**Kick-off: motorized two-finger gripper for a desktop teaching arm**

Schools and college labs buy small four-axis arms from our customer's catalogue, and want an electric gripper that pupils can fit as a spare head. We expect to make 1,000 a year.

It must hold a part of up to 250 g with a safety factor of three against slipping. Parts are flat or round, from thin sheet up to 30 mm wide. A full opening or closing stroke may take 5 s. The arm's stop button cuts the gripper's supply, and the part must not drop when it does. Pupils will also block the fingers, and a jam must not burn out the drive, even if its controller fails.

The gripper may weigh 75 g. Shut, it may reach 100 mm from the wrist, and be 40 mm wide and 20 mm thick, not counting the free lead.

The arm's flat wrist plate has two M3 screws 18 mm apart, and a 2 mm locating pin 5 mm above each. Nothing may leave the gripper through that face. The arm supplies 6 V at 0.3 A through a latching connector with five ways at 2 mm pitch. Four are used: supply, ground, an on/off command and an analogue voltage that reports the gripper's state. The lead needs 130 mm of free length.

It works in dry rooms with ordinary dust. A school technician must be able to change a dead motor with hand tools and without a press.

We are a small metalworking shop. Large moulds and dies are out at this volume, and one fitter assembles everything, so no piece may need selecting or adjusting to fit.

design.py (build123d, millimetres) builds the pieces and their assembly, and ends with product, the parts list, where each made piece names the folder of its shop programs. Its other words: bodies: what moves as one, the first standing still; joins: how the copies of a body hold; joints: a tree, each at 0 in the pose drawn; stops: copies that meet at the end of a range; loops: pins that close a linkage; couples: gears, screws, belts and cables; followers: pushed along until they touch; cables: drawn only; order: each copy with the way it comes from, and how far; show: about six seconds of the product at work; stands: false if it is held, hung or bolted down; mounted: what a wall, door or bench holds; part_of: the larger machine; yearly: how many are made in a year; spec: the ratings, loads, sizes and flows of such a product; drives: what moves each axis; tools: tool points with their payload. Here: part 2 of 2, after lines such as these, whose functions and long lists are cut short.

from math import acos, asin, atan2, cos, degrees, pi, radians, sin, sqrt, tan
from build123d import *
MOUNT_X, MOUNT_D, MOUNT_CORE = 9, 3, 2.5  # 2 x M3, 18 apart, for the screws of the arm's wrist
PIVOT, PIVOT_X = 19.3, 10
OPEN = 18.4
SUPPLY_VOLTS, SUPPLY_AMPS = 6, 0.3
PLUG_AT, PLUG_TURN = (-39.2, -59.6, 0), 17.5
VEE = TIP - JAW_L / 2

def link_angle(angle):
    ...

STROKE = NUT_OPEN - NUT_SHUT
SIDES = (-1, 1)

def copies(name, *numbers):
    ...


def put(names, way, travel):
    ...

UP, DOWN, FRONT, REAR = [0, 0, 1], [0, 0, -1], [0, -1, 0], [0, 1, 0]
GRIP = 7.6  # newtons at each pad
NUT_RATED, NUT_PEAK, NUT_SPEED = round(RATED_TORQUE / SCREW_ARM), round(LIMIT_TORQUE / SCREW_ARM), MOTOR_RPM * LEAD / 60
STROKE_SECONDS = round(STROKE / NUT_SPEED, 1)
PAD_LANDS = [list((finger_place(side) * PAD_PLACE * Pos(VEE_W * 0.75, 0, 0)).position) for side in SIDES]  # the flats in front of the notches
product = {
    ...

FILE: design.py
    "order": [
        {"put": ["Carrier-1"]},
        put(copies("Pivot pin", 1, 2), UP, 15),  # pressed through a guide sleeve, down to a flat anvil under the carrier
        {"group": "bearing", "steps": [{"put": ["Bush-1"]}, put(["Thrust ball-1"], REAR, 5)]},
        {"put": ["@bearing"], "path": [[0, 3, 0], [0, 0, 10]]},
        {"group": "drive", "steps": [{"put": ["Gearmotor-1", "Lead screw-1"]}, put(["Nut-1"], FRONT, 15)]},
        {"put": ["@drive"], "path": [[0, 2.5, 0], [0, 0, 15]]},
        put(["Thrust fork-1"], UP, 12),
        *[step for n in (1, 2) for step in (
            {"group": f"finger {n}", "steps": [{"put": [f"Finger-{n}"]}, put([f"Pad-{n}"], [SIDES[-n] * cos(radians(OPEN)), -sin(radians(OPEN)), 0], 5)]},
            put([f"@finger {n}"], UP, 15))],
        *[step for n, side in zip((1, 2), SIDES) for step in (
            {"put": [f"Link-{n}"], "path": [[7 * side * cos(radians(link_angle(OPEN))), 7 * sin(radians(link_angle(OPEN))), 0], [0, 0, 15]]},
            put(copies("Link pin", n, n + 2), UP, 12))],
        put(["Insulator-1"], UP, 5),
        {"group": "board", "steps": [{"put": ["Driver board-1"]}, put(["Motor socket-1", "Lead socket-1"], UP, 4), put(["Limit switch-1", "Switch plunger-1"], UP, 4)]},
        put(["@board"], UP, 6),
        put(copies("Board screw", 1, 2), UP, 6),
        put(["Motor plug-1", "Lead plug-1"], UP, 4),
        put(copies("Pivot shim", 1, 2), UP, 5),
        put(["Housing-1"], UP, 18),
        put(["Grommet-1"], DOWN, 5),
        put(["Cover-1"], DOWN, 5),
        put(copies("Cover screw", 1, 2, 3, 4), DOWN, 8),
        put(["Arm plug-1"], UP, 10),
        put(copies("Contact", 1, 2, 3, 4), [-sin(radians(PLUG_TURN)), cos(radians(PLUG_TURN)), 0], 9),
    ],
    "show": [{"move": {"grip": STROKE}, "seconds": STROKE_SECONDS}, {"move": {"grip": STROKE}, "seconds": 0.3}, {"move": {"grip": 0}, "seconds": STROKE_SECONDS}],
    "stands": False,
    "mounted": ["Housing-1"],
    "part_of": "desktop robot arm",
    "spec": {
        "grams": 66, "volts": SUPPLY_VOLTS, "watts": round(SUPPLY_VOLTS * SUPPLY_AMPS, 1), "mates": [["Housing-1", f"holes {2 * MOUNT_X}"]],
        "work": [{"drive": "grip", "by": "motor", "out": "left finger", "travel": OPEN, "newtons": round(GRIP * (VEE - PIVOT)), "rated": NUT_RATED}],
        "loads": [{"on": f"Pad-{n}", "newtons": GRIP, "way": [side * cos(radians(OPEN)), sin(radians(OPEN)), 0], "at": at} for n, side, at in zip((1, 2), SIDES, PAD_LANDS)],
    },
}
